Hand-over after the visit to the toy brand

They sell educational kits under their own name and have them made under contract. They want a solar kit from which a child builds six models, one at a time. This job is the robot: a small wheeled figure with a head and two arms that can be posed, driven by sunlight alone. 200,000 kits a year.

**Shared with the other five models**
- One drive unit and one solar module serve all six.
- The other models' keys, 6 mm wide and 1.8 mm thick, plug into the drive unit at front and rear. They also hinge it by a round ear 7.6 mm across.
- The cell is theirs: 1 V, 60 mA (0.06 W), 33 × 28 × 2 mm, with solder pads on its back.

**What it must do**
- Roll on a smooth floor in full sun at 0.1 m/s or more.
- Let the child aim the panel from straight up down to the horizon on one side. It must stay where it is put.
- Stand on a level floor in every pose.
- Bear their proof test of 0.002 N m at the driven axle.

**Limits**
- For their display case: 115 mm high, 65 mm wide and 75 mm long, with arms down and panel level.
- 40 g at most.
- Children from eight build and rebuild it with bare hands, wiring included: no screws, tools or liquid glue, and no single push or pull above 50 N.
- EN 71-1. They asked about exposed wire ends in particular.

**Price**
They aim at €2.20 for the robot's parts, cell included. They would rather lose a feature than go over.

**Our side**
The usual toy maker's set-up: moulding presses and a toolroom, pad printing, ultrasonic welding, blow moulding, zinc casting and packing lines. Outside suppliers do stampings, turned parts, wire goods, circuit boards, small motors, textiles, foam and cartons.

# The design

## What 0.06 W can move

The cell decides the drive. I take a coreless motor, 6 × 15 mm, with a solar winding of 12,000 rpm at 1.2 V, so 10,000 rpm free at 1 V. That winding gives 0.955 mN m per ampere. Of the cell's 60 mA about 10 go in idling, which leaves 0.05 A × 0.955 = 0.048 mN m.

A 30 g robot on 28 mm wheels should need about 0.4 mN m at the axle to roll and pick up speed. At the 40 g limit that becomes 0.53. The other load cases are the 2 mN m proof torque, the panel's weight on its hinge, and a child's hands.

## Choices weighed

| Choice | At the brief's limits | Result |
|---|---|---|
| Two gear meshes, 16:1 | 0.048 × 16 = 0.77 mN m without loss; 40 g needs 0.53, or 69% of it | too little in hand |
| **Three meshes, 64:1** | 0.048 × 64 × 36% = 1.1 mN m; 6,500 rpm / 64 = 102 rpm, 0.15 m/s | chosen |
| Four meshes, 256:1 | even unloaded 10,000 rpm / 256 = 39 rpm, 0.06 m/s | too slow |
| Tail skid | at 40 g, a panel laid back puts 0.17 N on it; a friction of 0.3 adds 0.7 mN m, 1.2 in all against 1.1 | stalls |
| **Tail wheel** | turns on a plain pin | chosen |
| Panel fixed level | sun at 20° gives sin 20° = 34% of the light | too weak |
| **Panel on a hinged mast** | faces the sun | chosen |
| Robot's post moulded on the gearbox | the other five models would carry it too | no |
| **Sleeve clipped round the gearbox** | comes off with the robot | chosen |

## Three meshes on two lines

All gears sit on two lines 6.75 mm apart: the wheel axle and the motor's own shaft. The motor pinion drives a gear loose on the axle. That one drives a gear loose on the motor shaft, which drives the output gear fixed to the axle. No third shaft is needed, which serves the price. The cost is drag: the second gear rubs on a shaft that turns much faster, so I count on only 36%, and the train can't be driven from the wheels.

Teeth are module 0.3, 9 into 36, with the pinions shifted outward by 0.4 module for thicker roots. At the proof torque the output tooth takes 2 mN m / 5.4 mm = 0.37 N. A tooth is 0.72 mm high, 0.45 thick at its root and 1 wide, so with the force at its tip it bears 6 × 0.37 × 0.72 / 0.45² = 8 MPa.

The 1.2 mm axle runs in plain notches of the case. A hub and a collar limit its end float to 0.2 mm each way. They also take the push when a wheel is fitted.

The wheels must slip before a child pushing the robot strips the teeth. Each grips the wire on three ribs only 1 mm long, about 18 N by estimate, so 18 N × 0.6 mm = 11 mN m a wheel. The two together slip at 22 mN m, where the teeth should give way at about 35. That counts on neighbouring teeth sharing the load: one tooth alone, loaded at its tip, would bear close to 90 MPa at 22 mN m, about what acetal stands and more than moist nylon does, of which the output gear is made. With all play taken outward the contact ratio falls from 1.39 to 1.01, and hardly any sharing is left. So the wheels' ribs must be made shorter or looser before release; the proof test needs only 2 mN m of their grip. Then this margin has to be tested.

## Standing up with a panel overhead

The sleeve reaches 11.5 mm below the axle, so 28 mm wheels leave 2.5 mm under it. The sleeve's long end is the tail, which puts its wheel 36.4 mm behind the axle.

With the panel level, I estimate the weight 6 mm behind the axle. The mast and panel weigh about 9.5 g, centred 30 mm above the hinge. Leaning forward by 25° would move the robot's weight by 9.5 × 30 × sin 25° / 30 = 4 mm and leave 2, and a sudden stop in shade could then tip the robot on its face. At 45° it would move 6.7 mm and the robot would fall even at rest. The brief asks for aim to one side only, so the hinge has one stop with the panel level and one at 100° back.

## Joints that hold without screws

**Mast.** The panel asks 9.5 g × 9.81 × 30 mm = 2.8 mN m. The link's barrel snaps between two sprung cheeks on the torso. Under each pivot pip a shoe presses on the barrel with about 4.9 N: 2 × 4.9 × 0.3 × 2.85 mm = 8 mN m. The same shoes meet the stops. A shelf ties the gussets below the cheeks, so that the ledge doesn't twist away from this force.

**Shoulders and neck.** Solid pegs of 4 and 3.2 mm enter sockets that guide with 0.12 mm play and grip on three narrow ribs, 0.08 mm tight. About 15 N pulls a part off, so friction holds 15 N × 2 mm = 30 mN m at a shoulder and 24 at the neck. An arm's weight asks 0.06.

**Lid and bezel.** Each has four round pins in hexagon sockets that grip on a 0.4 mm band. A thumb closes them corner by corner.

**Torso.** Two legs straddle an H-shaped post on the sleeve, 0.03 mm tight, and a catch holds them.

## Wiring by hand

Two close-wound springs stand out under the panel housing, and the child pinches a bare lead between two coils. The motor's leads leave by a hole in the lid, pass between post and catch, and climb the back with slack for the hinge. Inside the housing each cell lead has a loop, so that the cell can be lifted out. There is no switch: shade stops the robot.

## Materials and processes

At 200,000 a year, moulding is the cheapest way to shapes that snap together.

| Pieces | Material | Process, and what it asks |
|---|---|---|
| Gearbox tray and lid, arms, head, panel bowl and bezel | ABS, white | moulded; draft, walls near 1 to 1.3 mm |
| Drive wheels, tail wheel, torso, mast link | ABS, blue | moulded; dished, open at one side or grooved from both |
| Sleeve | ABS, blue | moulded; two slides behind the tail pin's barbs |
| Motor pinion, second gear | acetal | moulded; gates clear of the teeth |
| First gear, output gear | PA6 | the same; every mesh runs acetal on nylon |
| Axle hub, collar | acetal | moulded; a core pin from each half |
| Axle | stainless steel 304 | cut wire, ends rounded, knurled under output gear and collar |
| Spring terminals | spring steel | coiled with the lower end turned inward, tumbled, plated |
| Foam pads | foam | die cut from double-sided tape |

Motor and cell are bought.

## Order of assembly

We press the output gear, hub and collar on the axle in a jig, with the first gear loose between gear and hub. The second gear slips on the motor's shaft and the pinion is pressed on after it. The axle drops into the tray, the motor snaps in beside it and the lid closes. Then follow the sleeve, tail wheel, drive wheels, torso, arms, mast link and head. The panel housing takes springs, pads, cell and bezel, and plugs on the mast last. Service is the same in reverse, but the axle and the motor keep their gears.

## Check against the brief

- **Size:** met; 101.2 of 115 high, 57.8 of 65 wide over the wheel caps, 66.2 of 75 mm long.
- **Mass:** about 30 g by estimate; to be weighed.
- **Keys and ear:** met; ports 6.6 × 2 mm for keys of 6 × 1.8, ear 7.6 mm as asked.
- **Cell:** met; a 0.6 mm lip holds it.
- **Speed:** 0.15 m/s by estimate; to be tested in sun. The springs' long thin wire may cost about 0.1 V of the 1 V.
- **Aim:** met; 100° back, where the horizon asks 90°. Holding is 8 mN m against 2.8, to be tested after the ABS has relaxed.
- **Standing:** about 6 mm in hand with the panel level, which is as far forward as it goes, and up to 0.4 less with both arms stretched ahead; to be tested. A sudden stop in shade may still tip the robot on its face, so that has to be tested too. If it does, weight must be added at the tail.
- **Proof torque:** about 8 MPa in the teeth; to be tested, together with the wheels' slip, which leaves the teeth little in hand until the ribs are eased.
- **Bare hands, 50 N:** there are no screws and no liquid glue; the forces are to be tested. Estimates are 45 N for the torso's legs (the catch's rub comes on top, too near 50, so their fit must be eased), 30 N for the mast's tongue and 28 N a pin for lid and bezel. Lid or bezel pushed on flat would take over 100 N. That breaks the limit, so the pins need a lighter grip, or the leaflet must show the closing by corners. The snaps of sleeve, motor, tail wheel and mast hinge have no estimate yet and need one.
- **EN 71-1:** to be tested. The axle ends are buried in blind wheel bores, but show when a child pulls the wheels off, so they are rounded by 0.2 mm. That takes no more length from the wheels' grip than a bevel would. The springs' lower wire ends would lie exposed at the coil's rim, so the last half turn brings each 0.8 mm inside it. A fingertip can still brush them from below. They are tumbled to take off the burr, and the test must show whether that is enough; if not, each lower end needs a cap. The motor leads' bare ends are exposed at the springs too, and a child handles them, so they go into the same test.
- **€2.20:** not costed; that must be done before tooling, and a feature goes if the sum is over. Served by gears on two lines, a plain wire axle, and moulds without slides except the sleeve's.

design.py (build123d, millimetres) builds the pieces and their assembly, and ends with product, the parts list, where each made piece names the folder of its shop programs. Its other words: bodies: what moves as one, the first standing still; joins: how the copies of a body hold; joints: a tree, each at 0 in the pose drawn; holds_by: the pair that keeps a setting, or hand, or load; stops: copies that meet at the end of a range; couples: gears, screws, belts and cables; rolls: how it runs on the floor; cables: drawn only; order: each copy with the way it comes from, and how far; show: about six seconds of the product at work; comes_out: pulls right out; along: threaded on before the wire is fixed; yearly: how many are made in a year; spec: the ratings, loads, sizes and flows of such a product; turn: leaves its place by turning; drives: what moves each axis; tools: tool points with their payload. Part 1 of 2:

FILE: design.py
"""Solar robot of the 6-in-1 kit. x runs along the axle, the robot faces -y, its left is +x."""

import math

from build123d import *


DRAFT = 1  # degrees, on faces along a mould's pull
WALL = 1.2
RIB = 1.1
TIGHT = 0.08  # interference of moulded pegs that are gripped on ribs or on a short band
SNUG = 0.03  # the same where whole faces bear and a catch holds the piece
ON_STEEL = 0.03  # interference of a round bore on the axle or the motor's shaft
PRELOAD = 0.15  # a sprung clip is drawn free, so far into what it presses on
LEAD_IN = 0.3
PLAY = 0.2  # on the diameter of what runs
CLOSE_PLAY = 0.12  # the same on the axle, at the mast's hinge and in the mouths of sockets
FLOAT = 0.2  # between faces that run past each other

# Drive wheels and axle
WHEEL_D, WHEEL_W, WHEEL_EDGE, WHEEL_WALL = 28, 5, 0.9, 1.1
WHEEL_FACE_X = 28.1
AXLE_Z = WHEEL_D / 2
CAP_D, CAP_H = 9.6, 0.8
HOLE_CIRCLE_D, LARGE_HOLE_D, SMALL_HOLE_D, HOLES = 17.6, 6.2, 2.3, 4
WHEEL_RIB_H, WHEEL_RIB_ANGLE = 2.3, 29
WHEEL_HUB_D, WHEEL_HUB_L, WHEEL_GRIP_L = 3.6, 5.5, 1
AXLE_D, AXLE_L = 1.2, 54

# Gearbox case, from the middle of the axle; tray and lid part at its height
CASE_L, CASE_H, CASE_EDGE = 44, 8.6, 1
CASE_FRONT, CASE_CORNER_Y, CASE_REAR, REAR_ROUND = -9.15, 11.6, 17.5, 5
BAND_L, BAND_H, BAND_REAR = 25.8, 10, 4.3
BAND_Y = CASE_FRONT + CASE_H  # middle of the round front
BAND_FRONT = BAND_Y - BAND_H
SOCKET_X, SOCKET_YS = 19.2, (-6.1, 9.4)
SOCKETS = [(x, y) for x in (-SOCKET_X, SOCKET_X) for y in SOCKET_YS]
SOCKET_AF, SOCKET_DEPTH, SOCKET_BOSS_D = 2, 3, 4
LID_PIN_L, LID_BOSS_D = 2.7, 3
PIN_GRIP_L = 0.4  # the band on which a hexagon socket grips its pin
PORT_W, PORT_H = 6.8, 2  # front and rear ports for the kit's keys and links
EAR_AT, EAR_D, EAR_GAP, EAR_T = (13.3, 18.2), 7.6, 5.6, 1.8
EAR_PEG_D, EAR_TIP_D, EAR_TIP_DEPTH, EAR_SOCKET_L = 3.4, 2.2, 0.7, 2.3
LEAD_HOLE_AT, FLOOR_HOLE_AT, CASE_HOLE_D = (15, 4.1), (14.9, 1.9), 3.2
SLOT_AT, SLOT_W, SLOT_L, SLOT_BAR_Y = (-19.6, 1.3), 2, 7.6, 3.6
NOTCH_Y, NOTCH_W, NOTCH_H = 5.7, 1.3, 2
GUIDE_L, GUIDE_H = 3.6, 1.4  # the two cheeks that guide the axle's middle
BEARING_R = (AXLE_D + CLOSE_PLAY) / 2
LID_NOTCH_W = 1.8  # the tray alone sets the axle fore and aft, so that an offset lid can't pinch it

# Motor: 6 x 15 coreless can with a 0.8 shaft, in two clips
MOTOR_D, MOTOR_L, MOTOR_CAP_L = 6, 15, 0.8
MOTOR_NOSE_D, MOTOR_NOSE_L = 2.2, 0.4
SHAFT_D, SHAFT_L = 0.8, 7
MOTOR_X = -5.3  # the can's front face
REAR_CLIP, FRONT_CLIP = (-1.6, 6.8), (2.8, 6.8)  # from x to x
CLIP_T, CLIP_H, CLIP_BARB = 1, 2.8, 0.5
SEAT_R = MOTOR_D / 2 + 0.02
END_STOP_Z, HOLD_DOWN_L = -2.05, 4  # the can's end stops, and the lid's rib over its nose
BARB_Z = math.sqrt((MOTOR_D / 2) ** 2 - (MOTOR_D / 2 - CLIP_BARB + PRELOAD) ** 2)  # the barbs press the can into its saddles

# Gears: three meshes of 9 to 36 teeth, 64:1
MODULE, PINION_TEETH, GEAR_TEETH = 0.3, 9, 36
PRESSURE_ANGLE, SHIFT, BACKLASH = 20, 0.4, 0.06
# Long teeth, in modules: the contact ratio is 1.39 as drawn, and 1.01 with the play of all bores taken outward
PINION_ADDENDUM, GEAR_ADDENDUM, ROOT_CLEARANCE = 1, 1.15, 0.25
PINION_THICKER = 0.02  # taken from the wheel's teeth, to leave a land on the pinion's
MESH_RATIO = GEAR_TEETH / PINION_TEETH
MOTOR_Y = MODULE * (PINION_TEETH + GEAR_TEETH) / 2
GEAR_W, THRUST_BOSS_D, THRUST_BOSS_H = 1, 2.4, 0.2
GATE_R, GATE_WELL_D, GATE_WELL_DEPTH = 3.4, 1.6, 0.2  # the gate's stub lies sunk, outside the next pinion's teeth
FIRST_GEAR_L, SECOND_GEAR_L, OUTPUT_GEAR_L = 4, 3.5, 2.5
SECOND_GEAR_X = MOTOR_X - MOTOR_NOSE_L - FLOAT - SECOND_GEAR_L
PINION_CAP_D, PINION_CAP_T = 3.6, 0.9  # the motor pinion's closed end, which stops on the shaft's tip
MOTOR_PINION_X = MOTOR_X - SHAFT_L - PINION_CAP_T
MOTOR_PINION_L = SECOND_GEAR_X - FLOAT - MOTOR_PINION_X
OUTPUT_GEAR_X = -7.6
FIRST_GEAR_X = OUTPUT_GEAR_X - FLOAT - FIRST_GEAR_L
HUB_X = -CASE_L / 2 + WALL + FLOAT
HUB_L = FIRST_GEAR_X - FLOAT - HUB_X
HUB_D, HUB_STEP_D, HUB_STEP_L = 3.5, 4.5, 3.8
COLLAR_D, COLLAR_L, COLLAR_X = 5.3, 2.3, 17.2

# Sleeve with post and tail, from the middle of the axle
SLEEVE_W, SLEEVE_T, SLEEVE_BARB, SLEEVE_EDGE = 16.5, 1.45, 0.7, 0.4
SLEEVE_R = BAND_H + 0.05
SLEEVE_END_Y = 9.8
STRAP_W, STRAP_T, STRAP_ABOVE, STRAP_BELOW = 12.5, 0.7, 54, 46  # raised strap; its ends in degrees from the front
KEY_L = 2.2
POST_Y, POST_W, POST_GAP, POST_WEB, POST_TOP = 3.05, 7.6, 4, 1.6, 16
CATCH_W, CATCH_BARB, CATCH_RAMP = 4, 0.5, 1.6  # behind the post
TAIL_Y, TAIL_WHEEL_D, TAIL_WHEEL_W = 36.4, 16, 4.6
TAIL_WHEEL_WALL, TAIL_HUB_WALL, TAIL_T = 2.7, 1.8, 3.4
TAIL_Z = TAIL_WHEEL_D / 2 - AXLE_Z
TAIL_BEND_Y, TAIL_NARROWS = 10, (23, 27.5)  # it narrows from y to y
TAIL_FACE_X = -TAIL_WHEEL_W / 2 - FLOAT
TAIL_BOSS_D, TAIL_PIN_D, TAIL_SLIT, TAIL_HEAD_L = 5, 4.2, 1.6, 1.7
TAIL_ROOT_X, TAIL_NOTCH = -5.6, 3.2  # the prongs start in a notch of the tail, and are 8 long to their barbs
TAIL_BARB, TAIL_BARB_BACK, TAIL_BARB_LEAD = 0.3, 60, 25  # beyond the bore; degrees of its two slopes: a firm pull frees the wheel
TAIL_HEAD_X, TAIL_BARB_OUT = (TAIL_WHEEL_W + FLOAT) / 2, PLAY / 2 + TAIL_BARB
TAIL_CREST_X = TAIL_HEAD_X + TAIL_BARB_OUT / math.tan(math.radians(TAIL_BARB_BACK))

# Torso, from the middle of the shoulder axis
SHOULDER_Y, SHOULDER_Z = 1.9, 48.6
TORSO_FRONT, TORSO_BACK, TORSO_ROUND = -10.1, 5.2, 5
TORSO_WALL = 1.3
CHEST_W, CHEST_TOP, CHEST_BOTTOM = 28.2, 7.8, -5.9
WAIST_W, WAIST_BOTTOM = 14.6, AXLE_Z + POST_TOP - SHOULDER_Z
FRONT_INSETS = (5, 2.7, 1.2, 2.4, 4.3)  # of the flat front, from top, chest side, chest bottom, waist side and bottom
TORSO_CORNERS = (3, 1.3, 3.4, 2)  # radii at shoulder, chest bottom, armpit and hip
PLATE_W, PLATE_TOP, PLATE_TIP, PLATE_H, PLATE_CORNER, PLATE_BLEND = 18.8, 2.9, -6.2, 2.1, 1.8, 0.6
PEG_D, PEG_END_X, PEG_GRIP_L = 4, 18.4, 1  # solid pegs, gripped near their tips
PEG_PAD_T, PEG_PAD_H = 0.6, 7  # the side wall is thicker behind each peg
NECK_Y, NECK_D, NECK_TOP = -1.4, 4.2, 14.9
NECK_PEG_D, NECK_STEP = 3.2, 10.2  # the solid peg inside the head, and where it starts
LEG_W, LEG_L = 8.8, 4.2  # length inside the post
LEDGE_FRONT_W, LEDGE_REAR_W, LEDGE_EDGE = 22.4, 17.6, 0.35
MAST_Y, MAST_Z = 8.7, 17.1  # the mast's hinge
CHEEK_R, CHEEK_T, CHEEK_EDGE, FORK_GAP = 3.3, 1.7, 0.4, 6.6
FORK_ROOT_R, FORK_FOOT_R = 1.2, 0.5  # in the corners of the slit between the cheeks, and at their feet
PIP_D, PIP_L = 2.4, 1.3
# A shoe under each pip runs in a rebate of the link's barrel: it rubs on the floor, and meets the ends as the hinge's stops
SHOE_TOP, SHOE_BOTTOM, SHOE_HALF_ANGLE, SHOE_PRELOAD = 2.4, 4, 22, 0.2  # below the pip; drawn free
SHOE_CROWN_R = 2.5
MAST_BACK, MAST_FORWARD = 100, 0  # degrees; forward it stops with the panel level, while the weight is still 6 mm behind the axle
GUSSET_H = 3.5  # under the ledge

# Arms, from the shoulder axis
ARM_X, ARM_T, ARM_R = 16.8, 2.9, 4
ARM_BOSS_D = 6.6
ARM_BOSS_L = ARM_X - CHEST_W / 2 - FLOAT
ELBOW_FRONT_Z, ELBOW_REAR_Z, ELBOW_FRONT_R, ELBOW_REAR_R = -11.4, -10.6, 5, 7
WRIST_Y, WRIST_T = -15.2, 1.9
ARM_POCKET_DEPTH, ARM_POCKET_END = 1.6, -7.2
CLAW_AT, CLAW_SIZE, CLAW_BEVEL, CLAW_T = (-20.6, -21.7), 6.1, 1.35, 3.5
JAW_GAP, JAW_DEPTH = 2.6, 2.5

# Head, from its middle
HEAD_Z = 64.3
HEAD_W, HEAD_DEPTH, HEAD_H = 19.8, 13, 7.4
EYE_D, EYE_FRONT, EYE_EDGE, EYE_BLEND = 6.1, -9.5, 0.9, 0.5
HEAD_BOSS_D, HEAD_BOSS_BOTTOM = 7, -5.4

# Mast link, from its hinge
LINK_W, LINK_T, LINK_L = 6, 4.5, 22.3
BARREL_W = FORK_GAP - 0.1
REBATE_R, REBATE_X = 2.25, BARREL_W / 2 - PIP_L  # its inner radius and its floor
SNAP_SPREAD = 0.75  # of each cheek, as its pip climbs the barrel's entry groove
TONGUE_W, TONGUE_T, TONGUE_L = 4.6, 3.2, 7.2
TONGUE_SOLID, TONGUE_BARB, TONGUE_HEAD_L = 3, 0.35, 1.8

# Solar module, from the middle of the seam between bowl and bezel
PANEL_Z, BOWL_WALL, BEZEL_WALL = 98.7, 1.05, 1
PANEL_D, BOWL_H, BEZEL_H, BEZEL_EDGE = 51, 9.6, 2.5, 1.3
CELL_W, CELL_L, CELL_T = 33, 28, 2
CELL_COLUMNS, CELL_ROWS, CELL_FINGER, SILICON_T = 8, 7, 0.6, 0.2
WINDOW_LAP, WINDOW_BEVEL = 0.6, 0.6  # the bezel laps over the cell all round, and shuts it in
WINDOW_W, WINDOW_L = CELL_W - 2 * WINDOW_LAP, CELL_L - 2 * WINDOW_LAP
REST_IN, REST_OUT, REST_HORN_H = 1.8, 1.5, 1.5  # four ribs reach under the cell's edges, and their horns locate it
CELL_Z = BEZEL_H - BEZEL_WALL - CELL_T
SOLDER_PAD_X, SOLDER_PAD_D = 5, 3
PAD_W, PAD_L, PAD_T, PAD_Y = 9, 6, 2, 9  # foam pads under the cell
TABLE_W, TABLE_L = PAD_W + 0.4, PAD_L + 0.8
PAD_SQUEEZE = 0.3  # they are drawn free, and press the cell up against the bezel
BEZEL_PIN_X, BEZEL_PIN_Y, BEZEL_PIN_D, BEZEL_PIN_L = 8, 18, 2, 2.6
BEZEL_PINS = [(x, y) for x in (-BEZEL_PIN_X, BEZEL_PIN_X) for y in (-BEZEL_PIN_Y, BEZEL_PIN_Y)]
SPRING_X, SPRING_D, SPRING_OUT = 9.6, 4.6, 7.8
SPRING_WIRE, SPRING_PITCH, SPRING_TURNS = 0.4, 0.42, 24
SPRING_HEAD_D, SPRING_HEAD_TURNS = 5.5, 17  # its wider head stands on a shoulder in the bowl, and ends just under the cell
SPRING_R, SPRING_HEAD_R = (SPRING_D - SPRING_WIRE) / 2, (SPRING_HEAD_D - SPRING_WIRE) / 2
SPRING_TAIL_R = 1.7  # of the lowest half turn, which brings the wire's end 0.8 inside the coil's rim
SPRING_COILS = [(SPRING_TAIL_R, 0.5), (SPRING_R, SPRING_TURNS - 0.5), ((SPRING_R + SPRING_HEAD_R) / 2, 0.5), (SPRING_HEAD_R, SPRING_HEAD_TURNS)]  # radius and turns
SPRING_L = SPRING_WIRE + SPRING_PITCH * sum(turns for _, turns in SPRING_COILS)
SPRING_BOSS_D, SPRING_BOSS_BOTTOM, SPRING_SEAT = 7.2, -11, 2.4
SPRING_Z = SPRING_BOSS_BOTTOM - SPRING_OUT
SPRING_SHOULDER_Z = SPRING_Z + SPRING_PITCH * (SPRING_TURNS + 0.25)
MAST_SEAT_Z = SHOULDER_Z + MAST_Z + LINK_L - PANEL_Z
WIRE_D = 0.7

ON_FLOOR = (Align.CENTER, Align.CENTER, Align.MIN)
HANGING = (Align.CENTER, Align.CENTER, Align.MAX)
SLOPE = math.tan(math.radians(DRAFT))


def polar(radius, degrees):
    return radius * math.cos(math.radians(degrees)), radius * math.sin(math.radians(degrees))


def span(x0, x1, y0, y1):
    """A rectangle between those bounds."""
    with BuildSketch() as sketch:
        with Locations(((x0 + x1) / 2, (y0 + y1) / 2)):
            Rectangle(abs(x1 - x0), abs(y1 - y0))
    return sketch.sketch


def rounded_outline(corners):
    """A polygon of corners (u, v, radius); radius 0 stays sharp."""
    with BuildSketch() as sketch:
        Polygon(*[(u, v) for u, v, _ in corners], align=None)
        for u, v, radius in corners:
            if radius:
                fillet(sketch.vertices().sort_by_distance((u, v, 0))[0], radius)
    return sketch.sketch


def bore_cutter(d, z0, z1, mouths):
    """A bore from z0 to z1 with a lead-in at the heights listed in mouths."""
    lead = min(LEAD_IN, d / 6)
    start = [(d / 2 + lead, z0), (d / 2, z0 + lead)] if z0 in mouths else [(d / 2, z0)]
    end = [(d / 2, z1 - lead), (d / 2 + lead, z1)] if z1 in mouths else [(d / 2, z1)]
    with BuildPart() as bore:
        with BuildSketch(Plane.XZ):
            Polygon((0, z0), *start, *end, (0, z1), align=None)
        revolve(axis=Axis.Z)
    return bore.part


def peg(d, length, lead=LEAD_IN):
    """A peg standing on z = 0, with a lead-in at its tip."""
    with BuildPart() as part:
        Cylinder(d / 2, length, align=ON_FLOOR)
        chamfer(part.edges().sort_by(Axis.Z)[-1], lead)
    return part.part


def gripping_bore(d, mouth, floor, grip_l):
    """A socket for a solid pin of diameter d. It guides with play; over the last grip_l three narrow ribs are TIGHT on the pin.
    They bed in, so that the grip varies little with the sizes. One rib lies toward -y."""
    r, crest, ramp = (d + CLOSE_PLAY) / 2, (d - TIGHT) / 2, 0.6
    with BuildPart() as ribs:
        with BuildSketch(Plane.XZ):
            Polygon((crest, floor), (crest, floor - grip_l), (r + 0.05, floor - grip_l - ramp), (r + 0.05, floor), align=None)
        revolve(axis=Axis.Z)
        with BuildSketch(Plane.XY.offset(mouth)):
            with PolarLocations(r, 3, -90):
                Rectangle(r, d / 4)
        extrude(amount=floor - mouth, mode=Mode.INTERSECT)
    with BuildPart() as bore:
        add(bore_cutter(2 * r, mouth, floor, [mouth]))
        add(ribs.part, mode=Mode.SUBTRACT)
    return bore.part


def hexagon_socket(across_flats, pin_l):
    """A socket under z = 0 for a round pin that is TIGHT on its flats. It guides with play and grips only a band
    behind the pin's lead-in, so that a thumb pushes the pin home and a fingernail lifts it."""
    band, mouth = pin_l - LEAD_IN - PIN_GRIP_L, across_flats + TIGHT + CLOSE_PLAY
    with BuildPart() as socket:
        for depth, size in ((0, mouth), (band - LEAD_IN, mouth), (band, across_flats), (SOCKET_DEPTH, across_flats)):
            with BuildSketch(Plane.XY.offset(-depth)):
                RegularPolygon(size / 2, 6, major_radius=False)
        loft(ruled=True)
    return socket.part


# ---------------------------------------------------------------- gearbox case


def round_fronted(length, r, rear):
    """A bar along x on z = 0: a quarter round of radius r in front, a flat top, and drafted ends and back."""
    with BuildPart() as bar:
        with BuildSketch(Plane.YZ):
            with BuildLine():
                Polyline((BAND_Y, r), (rear - r * SLOPE, r), (rear, 0), (BAND_Y - r, 0))
                RadiusArc((BAND_Y - r, 0), (BAND_Y, r), r)
            make_face()
        extrude(amount=length, both=True)
        extrude(span(-length / 2, length / 2, -CASE_L, CASE_L), r + 1, taper=DRAFT, mode=Mode.INTERSECT)
    return bar.part


def case_body(inset=0.0):
    """The upper half of the case with its bulged rear and raised band, smaller by inset all round."""
    rise, height = CASE_REAR - CASE_CORNER_Y, CASE_H - inset
    bulge_r = ((CASE_L / 2) ** 2 + rise**2) / (2 * rise)
    bulge = rounded_outline([(0, 0, 0), (bulge_r - inset, 0, 0), (bulge_r - inset - height * SLOPE, height, REAR_ROUND - inset), (0, height, 0)])
    centre = (0, CASE_REAR - bulge_r, 0)

    def end_edges(part, before_y):
        ends = part.faces().sort_by(Axis.X)
        return [e for f in (ends[0], ends[-1]) for e in f.edges() if e.center().Z > 0.01 and e.center().Y < before_y]

    with BuildPart() as band:
        add(round_fronted(BAND_L - 2 * inset, BAND_H - inset, BAND_REAR - inset))
        if not inset:
            fillet(end_edges(band, BAND_REAR - 1), 0.4)
    with BuildPart() as body:
        add(round_fronted(CASE_L - 2 * inset, height, 2 * CASE_REAR))
        revolve(Pos(centre) * (Plane.XZ * bulge), Axis(centre, (0, 0, 1)), 180, mode=Mode.INTERSECT)
        if not inset:
            fillet(end_edges(body, CASE_REAR), CASE_EDGE)
        add(band.part)
    return body.part


def ear_plan():
    """The ear at the rear, by which other models of the kit hinge the gearbox."""
    (x, y), r, root = EAR_AT, EAR_D / 2, CASE_CORNER_Y + 0.4
    with BuildSketch() as plan:
        add(span(x - r, x + r, root, y))
        with Locations(EAR_AT):
            Circle(r)
    return plan.sketch


def corner_bosses(d):
    """Four round bosses, each joined fully to its corner of the case."""
    with BuildSketch() as plan:
        for x, y in SOCKETS:
            add(span(x - math.copysign(d / 4, x), math.copysign(CASE_L / 2, x), y - math.copysign(d / 4, y), y + math.copysign(4, y)))
        with Locations(*SOCKETS):
            Circle(d / 2)
    return plan.sketch


def case_half(boss_d):
    """What tray and lid share, drawn as the upper half: shell, ear, corner bosses and ports."""
    room = case_body(WALL)
    with BuildPart() as inner:
        extrude(corner_bosses(boss_d), BAND_H, dir=(0, 0, 1), taper=-DRAFT / 2)
        for side in (-1, 1):  # cheeks of the rear port
            extrude(span(side * PORT_W / 2, side * (PORT_W / 2 + RIB), CASE_REAR - 5, CASE_REAR), BAND_H, taper=-DRAFT / 2)
        extrude(span(COLLAR_X + COLLAR_L + FLOAT, CASE_L / 2, -2, 2), BAND_H, taper=-DRAFT / 2)  # thrust pad for the collar
    with BuildPart() as ear:
        extrude(Pos(0, 0, EAR_GAP / 2) * ear_plan(), EAR_T)
        fillet(ear.edges().group_by(Axis.Z)[-1].sort_by(Axis.Y)[1:], 0.6)
    with BuildPart() as half:
        add(case_body())
        add(ear.part)
        add(room - inner.part, mode=Mode.SUBTRACT)
        extrude(ear_plan(), EAR_GAP / 2, mode=Mode.SUBTRACT)  # the wall is open under the ear
        for y0, y1 in ((BAND_FRONT - 1, BAND_FRONT + 3), (CASE_REAR - 3, CASE_REAR + 1)):
            extrude(span(-PORT_W / 2 + 0.1, PORT_W / 2 - 0.1, y0, y1), PORT_H / 2, mode=Mode.SUBTRACT)
    return half.part


def clip_window(reach, side):
    """The room under a motor clip's barb, open through the tray's floor; side -1 is the front clip."""
    face = MOTOR_Y + side * SEAT_R
    with BuildPart() as window:
        extrude(Pos(0, 0, BARB_Z) * span(*reach, face, face - side * RIB), BAND_H + BARB_Z + 1, dir=(0, 0, -1), taper=-DRAFT)
    return window.part


def motor_clip(reach, side):
    """A wall beside the motor, with a barb over the can and a lead-in above it."""
    tip, ramp = MOTOR_D / 2 - CLIP_BARB, BARB_Z - 0.7
    foot = WALL / 2 - (CASE_H if side > 0 else BAND_H)  # the front clip stands in the band
    root = SEAT_R + (BARB_Z - foot) * SLOPE
    outline = [(root, foot), (root + CLIP_T + 0.1, foot), (SEAT_R + CLIP_T, CLIP_H), (SEAT_R + 0.1, CLIP_H),
               (tip, BARB_Z + 0.4), (tip, BARB_Z), (SEAT_R + (BARB_Z - ramp) * SLOPE, ramp)]
    with BuildPart() as clip:
        with BuildSketch(Plane.YZ):
            Polygon(*[(MOTOR_Y + side * u, z) for u, z in outline][::side], align=None)
        extrude(amount=CASE_L / 2, both=True)
        extrude(Pos(0, 0, foot) * span(*reach, 0, CASE_REAR), CLIP_H - foot, taper=DRAFT, mode=Mode.INTERSECT)
    return clip.part


def make_gearbox_tray():
    seat_z, motor_end = -PORT_H / 2, MOTOR_X + MOTOR_L
    with BuildPart() as cradle:
        for plan, top in (
            (span(-PORT_W / 2 - RIB, -PORT_W / 2, BAND_FRONT, CASE_REAR), seat_z),  # rib across, under the motor's nose
            (span(motor_end - 1.7, motor_end - 1.7 + RIB, MOTOR_Y - 4, MOTOR_Y + 4), seat_z),  # saddle under its rear
            (span(MOTOR_X - 1, -PORT_W / 2 - 0.5, MOTOR_Y - 0.4, MOTOR_Y + 1.6), END_STOP_Z),  # end stops for the can
            (span(motor_end - 1.2, motor_end + 1.2, MOTOR_Y - 1, MOTOR_Y + 1), END_STOP_Z),
            (span(PORT_W / 2, PORT_W / 2 + RIB, BAND_FRONT, -3), seat_z),  # box behind the front port
            (span(-PORT_W / 2 - 0.5, PORT_W / 2 + RIB, -3 - RIB, -3), seat_z),
        ):
            extrude(Pos(0, 0, top) * plan, BAND_H + top, dir=(0, 0, -1), taper=-DRAFT / 2)
        add(mirror(case_body(WALL / 2), Plane.XY, mode=Mode.PRIVATE), mode=Mode.INTERSECT)
        with Locations((MOTOR_X + MOTOR_L / 2, MOTOR_Y, 0)):
            Cylinder(SEAT_R, MOTOR_L + FLOAT, rotation=(0, 90, 0), mode=Mode.SUBTRACT)
        stop_tops = cradle.edges().filter_by(Axis.Y).filter_by_position(Axis.Z, END_STOP_Z - 0.01, END_STOP_Z + 0.01)
        chamfer(stop_tops.filter_by_position(Axis.X, MOTOR_X - FLOAT, motor_end + FLOAT), LEAD_IN)
        Cylinder(AXLE_D / 2 + PLAY, CASE_L, rotation=(0, 90, 0), mode=Mode.SUBTRACT)
    with BuildPart() as guide:
        gap, foot = (AXLE_D + PLAY) / 2, WALL / 2 - BAND_H
        with BuildSketch(Plane.XY.offset(GUIDE_H)):
            Rectangle(GUIDE_L, 2 * (gap + RIB))
        extrude(amount=foot - GUIDE_H, taper=-DRAFT / 2)
        with BuildSketch(Plane.YZ):
            Polygon((0, -1), (gap, -1), (gap, GUIDE_H - 0.7), (gap + 0.4, GUIDE_H), (0, GUIDE_H), align=None)
            mirror(about=Plane.YZ)
        extrude(amount=GUIDE_L, both=True, mode=Mode.SUBTRACT)
    with BuildPart() as tray:
        add(mirror(case_half(SOCKET_BOSS_D), Plane.XY, mode=Mode.PRIVATE))
        Cylinder(BEARING_R, CASE_L + 2, rotation=(0, 90, 0), mode=Mode.SUBTRACT)
        add(cradle.part)
        add(guide.part)
        for reach, side in ((REAR_CLIP, 1), (FRONT_CLIP, -1)):
            add(clip_window(reach, side), mode=Mode.SUBTRACT)
            add(motor_clip(reach, side))
        with Locations(*SOCKETS):  # hexagon sockets, whose flats grip the lid's round pins
            add(hexagon_socket(SOCKET_AF, LID_PIN_L), mode=Mode.SUBTRACT)
        with Locations((*EAR_AT, -EAR_GAP / 2)):
            Cone(EAR_PEG_D / 2, EAR_PEG_D / 2 - 0.1, EAR_GAP - EAR_SOCKET_L - 0.05, align=ON_FLOOR)
            add(peg(EAR_TIP_D, EAR_GAP + EAR_TIP_DEPTH - 0.1))
        with Locations((*FLOOR_HOLE_AT, -CASE_H + WALL / 2)):
            Cylinder(CASE_HOLE_D / 2, 2 * WALL, mode=Mode.SUBTRACT)
    return tray.part


def make_gearbox_lid():
    with BuildPart() as lid:
        add(case_half(LID_BOSS_D))
        Box(CASE_L + 2, LID_NOTCH_W, BEARING_R, align=ON_FLOOR, mode=Mode.SUBTRACT)
        with BuildSketch(Plane.XY.offset(SEAT_R)):  # this rib shuts the motor's nose into the tray's saddle
            add(span(-PORT_W / 2 - RIB, -PORT_W / 2, MOTOR_Y - HOLD_DOWN_L / 2, MOTOR_Y + HOLD_DOWN_L / 2))
        extrude(amount=CASE_H - WALL / 2 - SEAT_R, taper=-DRAFT / 2)
        with Locations(*[Pos(x, y) * Rot(180, 0, 0) for x, y in SOCKETS]):  # pins
            add(peg(SOCKET_AF + TIGHT, LID_PIN_L))
        with Locations((*EAR_AT, EAR_GAP / 2 - EAR_SOCKET_L)):  # socket for the ear's peg
            Cylinder(EAR_TIP_D / 2 + RIB, EAR_SOCKET_L, align=ON_FLOOR)
            add(gripping_bore(EAR_TIP_D, 0, EAR_SOCKET_L + EAR_TIP_DEPTH, PEG_GRIP_L), mode=Mode.SUBTRACT)
        with Locations((*LEAD_HOLE_AT, CASE_H - WALL / 2)):
            Cylinder(CASE_HOLE_D / 2, 2 * WALL, mode=Mode.SUBTRACT)
        with Locations((*SLOT_AT, CASE_H - 1)):
            Box(SLOT_W, SLOT_L, 2.4, mode=Mode.SUBTRACT)
        with Locations((SLOT_AT[0], SLOT_BAR_Y, CASE_H - WALL)):  # a bar across the slot
            Box(SLOT_W, 0.9, WALL - 0.15, align=ON_FLOOR)
        with Locations((CASE_L / 2, NOTCH_Y, 0)):  # second way out for the leads
            Box(3 * WALL, NOTCH_W, NOTCH_H, align=ON_FLOOR, mode=Mode.SUBTRACT)
    return lid.part


# ---------------------------------------------------------------- drive


def gear_outline(teeth):
    """The involute teeth of a pinion or a wheel, the first one centred on +y."""
    sign, addendum, mate = (1, PINION_ADDENDUM, GEAR_ADDENDUM) if teeth == PINION_TEETH else (-1, GEAR_ADDENDUM, PINION_ADDENDUM)
    alpha, shift = math.radians(PRESSURE_ANGLE), sign * SHIFT
    pitch_r = MODULE * teeth / 2
    base_r = pitch_r * math.cos(alpha)
    tip_r, root_r = pitch_r + MODULE * (addendum + shift), pitch_r - MODULE * (mate + ROOT_CLEARANCE - shift)
    thickness = MODULE * (math.pi / 2 + 2 * shift * math.tan(alpha)) + sign * PINION_THICKER - BACKLASH / 2

    def half_angle(r):
        roll = math.acos(min(base_r / r, 1))
        return math.degrees(thickness / (2 * pitch_r) + math.tan(alpha) - alpha - math.tan(roll) + roll)

    start_r = max(base_r, root_r)
    flank = (start_r, (start_r + tip_r) / 2, tip_r)
    step = 360 / teeth
    with BuildSketch() as outline:
        with BuildLine():
            for k in range(teeth):
                middle = 90 + k * step
                rising = [polar(r, middle - half_angle(r)) for r in flank]
                falling = [polar(r, middle + half_angle(r)) for r in reversed(flank)]
                ThreePointArc(*rising)
                Line(rising[-1], falling[0])
                ThreePointArc(*falling)
                gap = [polar(root_r, middle + half_angle(root_r)), polar(root_r, middle + step - half_angle(root_r))]
                Polyline(falling[-1], *gap, polar(start_r, middle + step - half_angle(start_r)))
        make_face()
    return outline.sketch


def compound_gear(length, bore_d):
    """A thrust boss on z = 0, then a thin 36-tooth wheel with a well for its gate, then a 9-tooth pinion."""
    web_top = THRUST_BOSS_H + GEAR_W
    with BuildPart() as gear:
        Cylinder(THRUST_BOSS_D / 2, THRUST_BOSS_H, align=ON_FLOOR)
        extrude(Pos(0, 0, THRUST_BOSS_H) * gear_outline(GEAR_TEETH), GEAR_W)
        extrude(Pos(0, 0, web_top) * gear_outline(PINION_TEETH), length - web_top)
        with Locations((0, GATE_R, THRUST_BOSS_H)):
            Cone(GATE_WELL_D / 2, GATE_WELL_D / 2 - 0.15, GATE_WELL_DEPTH, align=ON_FLOOR, mode=Mode.SUBTRACT)
        add(bore_cutter(bore_d, 0, length, [0, length] if bore_d < AXLE_D else [0]), mode=Mode.SUBTRACT)
    return gear.part


def make_first_gear():
    return compound_gear(FIRST_GEAR_L, AXLE_D + CLOSE_PLAY)  # runs loose on the axle


def make_second_gear():
    return compound_gear(SECOND_GEAR_L, SHAFT_D + PLAY / 2)  # runs loose on the motor's shaft


def make_output_gear():
    return compound_gear(OUTPUT_GEAR_L, AXLE_D - ON_STEEL)  # on the axle's knurl; its pinion is only a hub


def make_motor_pinion():
    with BuildPart() as pinion:
        Cylinder(PINION_CAP_D / 2, PINION_CAP_T, align=ON_FLOOR)
        extrude(Pos(0, 0, PINION_CAP_T) * gear_outline(PINION_TEETH), MOTOR_PINION_L - PINION_CAP_T)
        add(bore_cutter(SHAFT_D - ON_STEEL, PINION_CAP_T, MOTOR_PINION_L, [MOTOR_PINION_L]), mode=Mode.SUBTRACT)
    return pinion.part


def make_axle_hub():
    with BuildPart() as hub:
        Cone(HUB_D / 2 - HUB_L * SLOPE, HUB_D / 2, HUB_L, align=ON_FLOOR)
        with Locations((0, 0, HUB_L)):
            Cone(HUB_STEP_D / 2 - HUB_STEP_L * SLOPE, HUB_STEP_D / 2, HUB_STEP_L, align=HANGING)
        fillet(hub.edges().filter_by(GeomType.CIRCLE).group_by(Axis.Z)[1].sort_by(SortBy.RADIUS)[-1], 0.3)
        add(bore_cutter(AXLE_D - ON_STEEL, 0, HUB_L, [HUB_L]), mode=Mode.SUBTRACT)  # it grips the smooth wire from end to end
    return hub.part


def make_axle_collar():
    with BuildPart() as collar:
        Cylinder(COLLAR_D / 2, COLLAR_L, align=ON_FLOOR)
        fillet(collar.edges().sort_by(Axis.Z)[0], 0.4)
        add(bore_cutter(AXLE_D - ON_STEEL, 0, COLLAR_L, [0, COLLAR_L]), mode=Mode.SUBTRACT)
    return collar.part


def make_axle():
    with BuildPart() as axle:
        Cylinder(AXLE_D / 2, AXLE_L)
        fillet(axle.edges().filter_by(GeomType.CIRCLE), 0.2)  # bare when the wheels are off
    return axle.part


def make_motor_can():
    with BuildPart() as can:
        Cylinder(MOTOR_D / 2, MOTOR_L - MOTOR_CAP_L, align=HANGING)
        fillet(can.edges().sort_by(Axis.Z)[-1], 0.4)
        Cylinder(MOTOR_NOSE_D / 2, MOTOR_NOSE_L, align=ON_FLOOR)
        with Locations((0, 0, MOTOR_NOSE_L)):
            Hole(SHAFT_D / 2 + 0.03, MOTOR_L - 2.4)
    return can.part


def make_motor_brush_cap():
    with BuildPart() as cap:
        with Locations((0, 0, -MOTOR_L)):
            Cylinder(MOTOR_D / 2 - 0.1, MOTOR_CAP_L, align=ON_FLOOR)
        chamfer(cap.edges().sort_by(Axis.Z)[0], 0.15)
    return cap.part


def make_motor_shaft():
    with BuildPart() as shaft:
        with Locations((0, 0, SHAFT_L)):
            Cylinder(SHAFT_D / 2, SHAFT_L + MOTOR_L - 3, align=HANGING)
        chamfer(shaft.edges().sort_by(Axis.Z)[-1], 0.1)
    return shaft.part


def dished_wheel(d, width, web):
    """A wheel's web and rim; the outer face is z = 0, the dish opens to -z."""
    r, lean = d / 2, width * SLOPE / 2
    rim = r - web - lean
    with BuildPart() as wheel:
        section = rounded_outline([(0, 0, 0), (0, -web, 0), (rim - lean, -web, 0.4), (rim + lean, -width, 0),
                                   (r, -width, 0.3), (r - lean * 1.2, 0, WHEEL_EDGE)])
        revolve(Plane.XZ * section, Axis.Z)
    return wheel.part


def make_drive_wheel():
    bore_depth = WHEEL_FACE_X - AXLE_L / 2
    with BuildPart() as wheel:
        add(dished_wheel(WHEEL_D, WHEEL_W, WHEEL_WALL))
        Cylinder(CAP_D / 2, CAP_H, align=ON_FLOOR)
        fillet(wheel.edges().sort_by(Axis.Z)[-1], 0.6)
        for d, start in ((LARGE_HOLE_D, 0), (SMALL_HOLE_D, 180 / HOLES)):
            with PolarLocations(HOLE_CIRCLE_D / 2, HOLES, start):
                Hole(d / 2)
        mouths = wheel.edges().filter_by(GeomType.CIRCLE).filter_by_position(Axis.Z, -0.01, 0.01)
        fillet([e for e in mouths if e.radius < LARGE_HOLE_D / 2 + 0.1], 0.45)
        Cone(WHEEL_HUB_D / 2 - WHEEL_HUB_L * SLOPE, WHEEL_HUB_D / 2, WHEEL_HUB_L, align=HANGING)
        for k in range(HOLES // 2):
            with BuildSketch(Plane.XY.offset(-WHEEL_WALL)):
                Rectangle(WHEEL_D - WHEEL_WALL, RIB, rotation=WHEEL_RIB_ANGLE + k * 360 / HOLES)
            extrude(amount=-WHEEL_RIB_H)
        # Its short ribs grip less than hub and collar do; forced round, both wheels slip before the teeth give
        add(gripping_bore(AXLE_D, -WHEEL_HUB_L, -bore_depth, WHEEL_GRIP_L), mode=Mode.SUBTRACT)
    return wheel.part


def make_tail_wheel():
    bore = TAIL_PIN_D + PLAY
    with BuildPart() as wheel:
        add(dished_wheel(TAIL_WHEEL_D, TAIL_WHEEL_W, TAIL_WHEEL_WALL))  # dished on its far side
        Cone(bore / 2 + TAIL_HUB_WALL, bore / 2 + TAIL_HUB_WALL + TAIL_WHEEL_W * SLOPE, TAIL_WHEEL_W, align=HANGING)
        add(bore_cutter(bore, -TAIL_WHEEL_W, 0, [-TAIL_WHEEL_W]), mode=Mode.SUBTRACT)
    return wheel.part


# ---------------------------------------------------------------- sleeve


def tail_relief():
    """What is left open beside the tail for its wheel and its pin, seen from above."""
    with BuildSketch() as plan:
        Polygon((SLEEVE_W / 2, TAIL_NARROWS[0]), (SLEEVE_W, TAIL_NARROWS[0]), (SLEEVE_W, 2 * TAIL_Y), (TAIL_ROOT_X, 2 * TAIL_Y),
                (TAIL_ROOT_X, TAIL_Y - TAIL_NOTCH + 0.4), (TAIL_ROOT_X + 0.4, TAIL_Y - TAIL_NOTCH), (TAIL_FACE_X, TAIL_Y - TAIL_NOTCH - 0.1),
                (TAIL_FACE_X, TAIL_NARROWS[1]), align=None)
    return plan.sketch


def tail_pin():
    """The tail wheel's split snap pin, along x. Each barb is the pin's own round, set outward, so that no corner wedges in the bore."""
    r, out = TAIL_PIN_D / 2, TAIL_BARB_OUT
    land, tip = TAIL_CREST_X + 0.2, TAIL_HEAD_X + TAIL_HEAD_L
    tip_r = r + out - (tip - land) * math.tan(math.radians(TAIL_BARB_LEAD))
    with BuildPart() as head:
        for x, y, radius in ((TAIL_HEAD_X, 0, r), (TAIL_CREST_X, out, r), (land, out, r), (tip, 0, tip_r)):
            with BuildSketch(Plane.YZ.offset(x)):
                with Locations((y, 0)):
                    Circle(radius)
        loft(ruled=True)
    with BuildPart() as pin:
        with BuildSketch(Plane.YZ.offset(TAIL_ROOT_X)):
            Circle(r)
        extrude(amount=TAIL_HEAD_X - TAIL_ROOT_X)
        add(head.part)
        split(bisect_by=Plane.XZ, keep=Keep.BOTTOM)
        mirror(about=Plane.XZ)
        with BuildSketch():
            with Locations((tip, 0)):
                SlotOverall(2 * (tip - TAIL_ROOT_X), TAIL_SLIT)
        extrude(amount=TAIL_BOSS_D, both=True, mode=Mode.SUBTRACT)
    return pin.part


def make_sleeve():
    inner, outer = SLEEVE_R, SLEEVE_R + SLEEVE_T
    hook_y, hook_z = BAND_REAR + FLOAT, BAND_H - SLEEVE_BARB
    bend_y, tail_end = TAIL_BEND_Y, (TAIL_Y - TAIL_BOSS_D / 4, TAIL_Z - 0.6)

    def on_round(radius, degrees):
        u, z = polar(radius, degrees)
        return BAND_Y - u, z

    with BuildSketch(Plane.YZ) as profile:
        with BuildLine():
            Polyline((BAND_Y, outer), (hook_y, outer), (SLEEVE_END_Y, hook_z + WALL), (SLEEVE_END_Y, hook_z),
                     (hook_y, hook_z), (hook_y, inner), (BAND_Y, inner))
            ThreePointArc((BAND_Y, inner), on_round(inner, 0), (BAND_Y, -inner))
            Polyline((BAND_Y, -inner), (hook_y, -inner), (hook_y, -hook_z), (bend_y, -hook_z))
            TangentArc((bend_y, -hook_z), (tail_end[0], tail_end[1] + TAIL_T / 2), tangent=(1, 0))
            Line((tail_end[0], tail_end[1] + TAIL_T / 2), (tail_end[0], tail_end[1] - TAIL_T / 2))
            TangentArc((bend_y, -outer), (tail_end[0], tail_end[1] - TAIL_T / 2), tangent=(1, 0))
            Line((bend_y, -outer), (BAND_Y, -outer))
            ThreePointArc((BAND_Y, -outer), on_round(outer, 0), (BAND_Y, outer))
        make_face()
    with BuildSketch(Plane.YZ) as strap:
        with BuildLine():
            top, bottom = on_round(outer + 0.3, STRAP_ABOVE), on_round(outer + 0.3, -STRAP_BELOW)
            root = [on_round(outer - 0.6, a) for a in (STRAP_ABOVE, 0, -STRAP_BELOW)]
            ThreePointArc(top, on_round(outer + STRAP_T, 0), bottom)
            ThreePointArc(*root)
            Line(top, root[0])
            Line(bottom, root[-1])
        make_face()
    with BuildSketch(Plane.YZ) as catch:  # it snaps over the torso's floor, and a fingernail pushes it back
        face, under = SHOULDER_Y + TORSO_BACK + FLOAT, POST_TOP + TORSO_WALL + FLOAT
        tip = face - FLOAT - CATCH_BARB
        Polygon((face, inner), (face + RIB, inner), (face + RIB, under + CATCH_RAMP + 0.3), (face + FLOAT, under + CATCH_RAMP + 0.3),
                (tip, under + 0.3), (tip, under), (face, under), align=None)
    with BuildPart() as raised:
        extrude(strap.sketch, STRAP_W / 2, both=True, taper=DRAFT)
        sides = raised.faces().sort_by(Axis.X)
        fillet([side.edges().sort_by(SortBy.LENGTH)[-1] for side in (sides[0], sides[-1])], SLEEVE_EDGE / 2)
    with BuildPart() as sleeve:
        extrude(profile.sketch, SLEEVE_W / 2, both=True, taper=DRAFT * 0.6)
        sides = sleeve.faces().sort_by(Axis.X)
        rims = [edge for side in (sides[0], sides[-1]) for edge in side.edges() if edge.length > 3]
        fillet([e for e in rims if e.center().Z < TAIL_Z - TAIL_T or math.hypot(min(e.center().Y - BAND_Y, 0), e.center().Z) > inner + SLEEVE_T / 2], SLEEVE_EDGE)
        add(raised.part)
        extrude(catch.sketch, CATCH_W / 2, both=True)
        extrude(tail_relief(), -AXLE_Z, mode=Mode.SUBTRACT)
        for side in (-1, 1):  # the post is an H, which the torso's legs straddle
            near, far = POST_Y + side * POST_GAP / 2, POST_Y + side * (POST_GAP / 2 + RIB)
            with BuildSketch(Plane.XY.offset(outer - 0.6)):
                Polygon(*[(-POST_W / 2, near), (POST_W / 2, near), (POST_W / 2, far), (0, far + side * POST_W / 2 * SLOPE), (-POST_W / 2, far)][::side], align=None)
            extrude(amount=POST_TOP - outer + 0.6)
        extrude(Pos(0, POST_Y, outer - 0.6) * span(-POST_WEB / 2, POST_WEB / 2, -POST_GAP / 2, POST_GAP / 2), POST_TOP - outer + 0.6)
        with Locations((0, BAND_Y - inner + KEY_L / 2 - 0.3, 0)):  # key in the gearbox's front port
            Box(PORT_W - 0.8, KEY_L + 0.6, PORT_H - 0.2)
        with BuildSketch(Plane.YZ.offset(TAIL_ROOT_X)):
            with Locations((TAIL_Y, TAIL_Z)):
                Circle(TAIL_BOSS_D / 2)
        extrude(amount=-SLEEVE_W / 2 - TAIL_ROOT_X, taper=DRAFT)
        with Locations((0, TAIL_Y, TAIL_Z)):
            add(tail_pin())
    return sleeve.part


# ---------------------------------------------------------------- torso, arms, head


def torso_section(y, rounding, wall):
    """The torso's outline at y; rounding runs from 0 behind the rounded front to 1 at its flat face."""
    lean = wall + (TORSO_BACK - y) * SLOPE * 0.7
    top, chest, under, waist, bottom = (lean + max(inset - wall, 0.4) * rounding for inset in FRONT_INSETS)
    shoulder_r, chest_r, armpit_r, hip_r = TORSO_CORNERS
    right = [(WAIST_W / 2 - waist, WAIST_BOTTOM + bottom, max(hip_r - wall, 0.6)),
             (WAIST_W / 2 - waist, CHEST_BOTTOM + under - 0.8, armpit_r + wall),
             (CHEST_W / 2 - chest, CHEST_BOTTOM + under, max(chest_r - wall, 0.6)),
             (CHEST_W / 2 - chest, CHEST_TOP - top, shoulder_r - wall)]
    return Plane.XZ.offset(-y) * rounded_outline(right + [(-x, z, r) for x, z, r in reversed(right)])


def torso_body(wall=0.0):
    """The torso's outer form, or the room inside a wall of that thickness."""
    depth, start = TORSO_ROUND - wall, TORSO_FRONT + TORSO_ROUND
    front = [torso_section(start - polar(depth, a)[1], 1 - polar(1, a)[0], wall) for a in range(0, 91, 15)]
    with BuildPart() as body:
        loft(front)
        loft([front[0], torso_section(TORSO_BACK, 0, wall)], ruled=True)
    return body.part


def chest_plate(inset=0.0):
    """The shield on the chest: a triangle with round corners, standing on its tip."""
    r = PLATE_CORNER
    x, z, tip = PLATE_W / 2 - r, PLATE_TOP - r, PLATE_TIP + r
    with BuildSketch() as plate:
        Polygon((0, tip), (x, z), (-x, z), align=None)
        offset(amount=r - inset)
    return plate.sketch

def make_torso():
    mast_back = MAST_Y + CHEEK_R
    gap, leg_y = FORK_GAP / 2, POST_Y - SHOULDER_Y
    with BuildPart() as plate:
        extrude(Plane.XZ.offset(-TORSO_FRONT - 0.8) * chest_plate(), PLATE_H + 0.8, taper=3 * DRAFT)
        fillet(plate.faces().sort_by(Axis.Y)[0].edges(), 0.8)
    with BuildPart() as ledge:  # it carries the fork, and is slit between the cheeks so that they can spring
        with BuildSketch(Plane.XY.offset(CHEST_TOP - 2)):
            slit = gap - FORK_FOOT_R - 0.2
            root = slit - FORK_ROOT_R - 0.1
            add(rounded_outline([(root, TORSO_BACK, 0), (root, 0, 0), (LEDGE_FRONT_W / 2, 0, 0), (LEDGE_FRONT_W / 2, TORSO_BACK, 0),
                                 (LEDGE_REAR_W / 2, mast_back, 0.8), (slit + 0.08, mast_back, 0), (slit, TORSO_BACK, FORK_ROOT_R)]))
        extrude(amount=3)
        with BuildSketch(Plane.YZ):
            Polygon((TORSO_BACK, CHEST_TOP - TORSO_WALL), (mast_back, CHEST_TOP - TORSO_WALL + 0.15), (mast_back, CHEST_TOP),
                    (MAST_Y, CHEST_TOP + CHEEK_R * SLOPE), (TORSO_BACK, CHEST_TOP), align=None)
        extrude(amount=CHEST_W, mode=Mode.INTERSECT)
        fillet([e for e in ledge.edges().filter_by(Axis.Z, reverse=True) if e.center().X > LEDGE_REAR_W / 2 - 0.5 and e.center().Y > TORSO_BACK + 0.1], LEDGE_EDGE)
    with BuildPart() as cheek:
        with BuildSketch(Plane.YZ.offset(gap)):
            add(rounded_outline([(MAST_Y - CHEEK_R, CHEST_TOP - 0.6, 0), (mast_back, CHEST_TOP - 0.6, 0),
                                 (mast_back, MAST_Z + CHEEK_R, CHEEK_R - 0.01), (MAST_Y - CHEEK_R, MAST_Z + CHEEK_R, CHEEK_R - 0.01)]))
        extrude(amount=CHEEK_T)
        fillet([e for e in cheek.edges().filter_by(Axis.X, reverse=True) if e.center().Z > CHEST_TOP], CHEEK_EDGE)
        with BuildSketch(Plane.XZ.offset(CHEEK_EDGE - mast_back)):  # its foot is blended into the ledge
            sole, toe = CHEST_TOP - 0.05, FORK_FOOT_R + 0.05
            inner = [(gap - toe, sole - 0.5, 0), (gap - toe, sole, 0), (gap, sole, FORK_FOOT_R), (gap, sole + toe, 0)]
            add(rounded_outline([(2 * gap + CHEEK_T - x, z, r) for x, z, r in inner] + inner[::-1]))
        extrude(amount=2 * (CHEEK_R - CHEEK_EDGE))
        with Locations(Pos(gap, MAST_Y, MAST_Z) * Rot(0, -90, 0)):
            add(peg(PIP_D, PIP_L, 0.1))
        with BuildSketch(Plane.YZ.offset(gap)):  # the shoe; its sides are radial
            lean = math.tan(math.radians(SHOE_HALF_ANGLE))
            Polygon(*[(MAST_Y + side * below * lean, MAST_Z - below)
                      for side, below in ((-1, SHOE_TOP), (-1, SHOE_BOTTOM), (1, SHOE_BOTTOM), (1, SHOE_TOP))], align=None)
        extrude(amount=REBATE_X - SHOE_PRELOAD - gap)
        with BuildSketch(Plane.XY.offset(MAST_Z - SHOE_TOP)):  # its face is crowned, which also leads it onto the floor
            add(span(0, gap - 0.3, MAST_Y - CHEEK_R, mast_back))
            with Locations((REBATE_X - SHOE_PRELOAD + SHOE_CROWN_R, MAST_Y)):
                Circle(SHOE_CROWN_R, mode=Mode.SUBTRACT)
        extrude(amount=SHOE_TOP - SHOE_BOTTOM, mode=Mode.SUBTRACT)
    roof, foot = CHEST_TOP - TORSO_WALL / 2, CHEST_TOP - TORSO_WALL - GUSSET_H
    with BuildPart() as gusset_room:  # the chest's inside, and the wedge under the ledge
        add(torso_body(TORSO_WALL / 2))
        with BuildSketch(Plane.YZ):
            Polygon((0, foot - 1), (MAST_Y, foot - 1), (MAST_Y, foot + GUSSET_H / 2), (mast_back, roof - 0.4), (mast_back, roof), (0, roof), align=None)
        extrude(amount=2 * gap)
    with BuildPart() as gusset:  # under the cheek, from the end of the ledge to the chest's front wall
        with BuildSketch(Plane.XZ.offset(0.2 - mast_back)):
            flank = gap + 0.25  # a shelf ties its foot to the other gusset's, so that the ledge can't twist under the shoes
            add(rounded_outline([(0, foot, 0), (flank + RIB, foot, 0), (flank + RIB, roof, 0), (flank, roof, 0),
                                 (flank, foot + RIB, FORK_FOOT_R), (0, foot + RIB, 0)]))
        extrude(amount=mast_back - TORSO_FRONT, taper=-DRAFT * 0.6)
        add(gusset_room.part, mode=Mode.INTERSECT)
    with BuildPart() as shoulder:
        side = CHEST_W / 2 - TORSO_WALL
        with BuildSketch(Plane.XZ.offset(-TORSO_BACK)):
            Polygon((side + 0.4, -PEG_PAD_H / 2 - 0.8), (side + 0.4, PEG_PAD_H / 2 + 0.8), (side - PEG_PAD_T, PEG_PAD_H / 2 - 0.8),
                    (side - PEG_PAD_T, 0.8 - PEG_PAD_H / 2), align=None)
        extrude(amount=TORSO_BACK - TORSO_FRONT, taper=-DRAFT * 0.7)
        add(torso_body(TORSO_WALL / 2), mode=Mode.INTERSECT)
        with Locations(Pos(side, 0, 0) * Rot(0, 90, 0)):
            add(peg(PEG_D, PEG_END_X - side))
    with BuildPart() as torso:
        add(torso_body())
        add(plate.part)
        fillet(torso.edges(Select.NEW), PLATE_BLEND)
        add(torso_body(TORSO_WALL), mode=Mode.SUBTRACT)  # open at the back
        extrude(Plane.XZ.offset(-TORSO_FRONT - TORSO_WALL - 0.5) * chest_plate(TORSO_WALL), PLATE_H + 0.5, taper=3 * DRAFT, mode=Mode.SUBTRACT)
        for part in (ledge.part, cheek.part, gusset.part, shoulder.part):
            add(part)
            mirror(part, Plane.YZ)
        with Locations((0, NECK_Y, CHEST_TOP - 1)):
            Cylinder(NECK_D / 2, NECK_STEP - CHEST_TOP + 1, align=ON_FLOOR)
            add(peg(NECK_PEG_D, NECK_TOP - CHEST_TOP + 1))
        with BuildSketch(Plane.XY.offset(WAIST_BOTTOM + 0.6)):  # two legs, pressed into the sleeve's post
            with Locations((0, leg_y)):
                SlotOverall(LEG_W, POST_GAP + SNUG)
                Rectangle(POST_WEB - SNUG, 2 * POST_GAP, mode=Mode.SUBTRACT)
        extrude(amount=-LEG_L - 0.6)
        chamfer(torso.edges().group_by(Axis.Z)[0], LEAD_IN)
    return torso.part


def make_left_arm():
    """Its inner face lies on x = 0."""
    (claw_y, claw_z), half = CLAW_AT, CLAW_SIZE / 2
    wrist_top, wrist_bottom = claw_z + WRIST_T / 2 + 0.3, claw_z - WRIST_T / 2 + 0.3
    limb = rounded_outline([
        (ARM_R, ARM_R, ARM_R - 0.01), (-ARM_R, ARM_R, ARM_R - 0.01), (-ARM_R, ELBOW_FRONT_Z, ELBOW_FRONT_R),
        (WRIST_Y - 0.6, wrist_top, 1.5), (claw_y + 2, wrist_top, 0), (claw_y + 2, wrist_bottom, 0),
        (WRIST_Y + 0.6, wrist_bottom, 3), (ARM_R, ELBOW_REAR_Z, ELBOW_REAR_R)])
    with BuildSketch() as pocket:  # on the inner side, from the boss to the forearm
        add(limb & span(ARM_POCKET_END - RIB, ARM_R, claw_z, RIB))
        offset(amount=-RIB)
        fillet(pocket.vertices().group_by(Axis.X)[0], 0.3)
    with BuildPart() as claw:
        with BuildSketch(Plane.YZ) as jaws:
            with Locations(CLAW_AT):
                Rectangle(CLAW_SIZE, CLAW_SIZE)
            chamfer(jaws.vertices(), CLAW_BEVEL)
            add(span(claw_y - half, claw_y - half + JAW_DEPTH, claw_z - JAW_GAP / 2, claw_z + JAW_GAP / 2), mode=Mode.SUBTRACT)
            fillet(jaws.vertices().filter_by(lambda v: v.X > claw_y - half + 0.1), 0.3)
        extrude(amount=CLAW_T, taper=DRAFT * 0.6)
    with BuildPart() as arm:
        extrude(Plane.YZ * limb, ARM_T)
        fillet(arm.faces().sort_by(Axis.X)[-1].edges(), 0.45)
        add(claw.part)
        extrude(Plane.YZ * pocket.sketch, ARM_POCKET_DEPTH, mode=Mode.SUBTRACT)
        with BuildSketch(Plane.YZ) as hollow:  # the claw is cored from the inner side
            add(span(claw_y - half + JAW_DEPTH + RIB, claw_y + half - RIB, claw_z - half + RIB + 0.1, claw_z + half - RIB - 0.1))
            chamfer(hollow.vertices().group_by(Axis.X)[-1], 0.7)
        extrude(amount=CLAW_T - WALL, mode=Mode.SUBTRACT)
        with BuildSketch(Plane.YZ.offset(-ARM_BOSS_L)):
            Circle(ARM_BOSS_D / 2)
        extrude(amount=ARM_BOSS_L + ARM_POCKET_DEPTH, taper=-DRAFT)
        with Locations(Rot(0, 90, 0)):
            add(gripping_bore(PEG_D, -ARM_BOSS_L, PEG_END_X - ARM_X, PEG_GRIP_L), mode=Mode.SUBTRACT)
    return arm.part


def make_right_arm():
    left = make_left_arm()
    with BuildPart() as arm:
        mirror(left, Plane.YZ)
    return arm.part


def ellipsoid(width, depth, height):
    with BuildPart() as egg:
        Sphere(0.5, rotation=(0, 0, 90))
        scale(by=(width, depth, height))
    return egg.part


def make_head():
    wall = TORSO_WALL
    seat = SHOULDER_Z + NECK_TOP - HEAD_Z
    with BuildPart() as eye:
        with BuildSketch(Plane.XZ.offset(-EYE_FRONT)):
            Circle(EYE_D / 2)
        extrude(amount=EYE_FRONT + 2)
        fillet(eye.faces().sort_by(Axis.Y)[0].edges(), EYE_EDGE)
    with BuildPart() as room:  # cored from below
        with BuildSketch(Plane.XY.offset(HEAD_BOSS_BOTTOM)):
            Ellipse(HEAD_W / 2 - wall - 0.7, HEAD_DEPTH / 2 - wall)
        with BuildSketch(Plane.XY.offset(0.6)):
            Ellipse(HEAD_W / 2 - wall - 0.9, HEAD_DEPTH / 2 - wall - 0.2)
        with BuildSketch(Plane.XY.offset(1.9)):
            Ellipse(HEAD_W / 2 - wall - 3.4, HEAD_DEPTH / 2 - wall - 1.4)
        loft(ruled=True)
        extrude(Pos(0, 0, HEAD_BOSS_BOTTOM) * span(-1.5, 1.5, EYE_FRONT + wall + 0.2, -HEAD_BOSS_D / 2 + 0.5), 1.2 - HEAD_BOSS_BOTTOM, taper=DRAFT)
    with BuildPart() as head:
        add(ellipsoid(HEAD_W, HEAD_DEPTH, HEAD_H))
        add(eye.part)
        fillet(head.edges(Select.NEW), EYE_BLEND)
        add(room.part, mode=Mode.SUBTRACT)
        with BuildSketch(Plane.XY.offset(HEAD_BOSS_BOTTOM)):
            Circle(HEAD_BOSS_D / 2)
        extrude(amount=2.2 - HEAD_BOSS_BOTTOM, taper=-DRAFT * 0.6)
        fillet(head.edges().sort_by(Axis.Z)[0], 0.3)
        add(gripping_bore(NECK_PEG_D, HEAD_BOSS_BOTTOM, seat, PEG_GRIP_L), mode=Mode.SUBTRACT)
        with Locations((0, 0, seat)):
            Cylinder(NECK_PEG_D / 2 - 0.6, HEAD_H / 2 - wall - 0.2 - seat, align=ON_FLOOR, mode=Mode.SUBTRACT)
    return head.part


# ---------------------------------------------------------------- mast and solar module


def make_mast_link():
    eye_r = (PIP_D + CLOSE_PLAY) / 2
    with BuildPart() as barrel:
        Cylinder(CHEEK_R, BARREL_W, rotation=(0, 90, 0))
        fillet(barrel.edges().filter_by(GeomType.CIRCLE), 0.3)
    with BuildPart() as barrel_end:  # what is cut from each end of the barrel
        with BuildSketch(Plane.YZ.offset(REBATE_X)):  # the shoe's rebate
            rear, front = MAST_BACK + SHOE_HALF_ANGLE - 90, -90 - SHOE_HALF_ANGLE - MAST_FORWARD
            Polygon((0, 0), *[polar(2 * CHEEK_R, a) for a in (front, -90, -30, rear)], align=None)
            Circle(REBATE_R, mode=Mode.SUBTRACT)
        extrude(amount=2 * PIP_L)
        with BuildSketch():  # the entry groove, which rises from the rebate's floor to the eye
            crest = FORK_GAP / 2 - PIP_L + SNAP_SPREAD
            Polygon((crest, 0), (crest, eye_r + 0.05), (REBATE_X, REBATE_R + 0.05), (FORK_GAP, REBATE_R + 0.05), (FORK_GAP, 0), align=None)
        extrude(amount=eye_r + 0.05, both=True)
        with BuildSketch(Plane.YZ.offset(WALL / 2)):  # the eye for the fork's pip
            Circle(eye_r)
        extrude(amount=BARREL_W / 2)
    with BuildPart() as link:
        with BuildSketch(Plane.YZ) as side_view:
            add(span(-LINK_T / 2, LINK_T / 2, 0, LINK_L))
            Circle(CHEEK_R - 0.05)
            fillet(side_view.vertices().filter_by_position(Axis.Y, 1, CHEEK_R), 2)
        extrude(amount=LINK_W / 2, both=True)
        fillet([e for e in link.edges().filter_by(Axis.X, reverse=True) if e.center().Z < LINK_L - 0.1], 0.25)
        add(barrel.part)
        with BuildSketch(Plane.YZ.shift_origin((0, 0, LINK_L))):  # a tongue with two barbed prongs that a firm pull frees
            y, top = (TONGUE_T + SNUG) / 2, TONGUE_L + TONGUE_HEAD_L
            Polygon((0, 0), (y, 0), (y, TONGUE_L), (y + TONGUE_BARB, TONGUE_L + 0.5), (y - LEAD_IN, top),
                    (RIB / 2, top), (RIB / 2, TONGUE_SOLID), (0, TONGUE_SOLID), align=None)
            mirror(about=Plane.YZ)
        extrude(amount=TONGUE_W / 2, both=True)
        groove = span(-LINK_T / 2 + RIB, LINK_T / 2 - RIB, CHEEK_R + 0.9, LINK_L - WALL)
        for side in (-1, 1):  # an I-section
            extrude(Plane.YZ.offset(side * WALL / 2) * groove, side * LINK_W, mode=Mode.SUBTRACT)
        add(barrel_end.part, mode=Mode.SUBTRACT)
        mirror(barrel_end.part, Plane.YZ, mode=Mode.SUBTRACT)
    return link.part
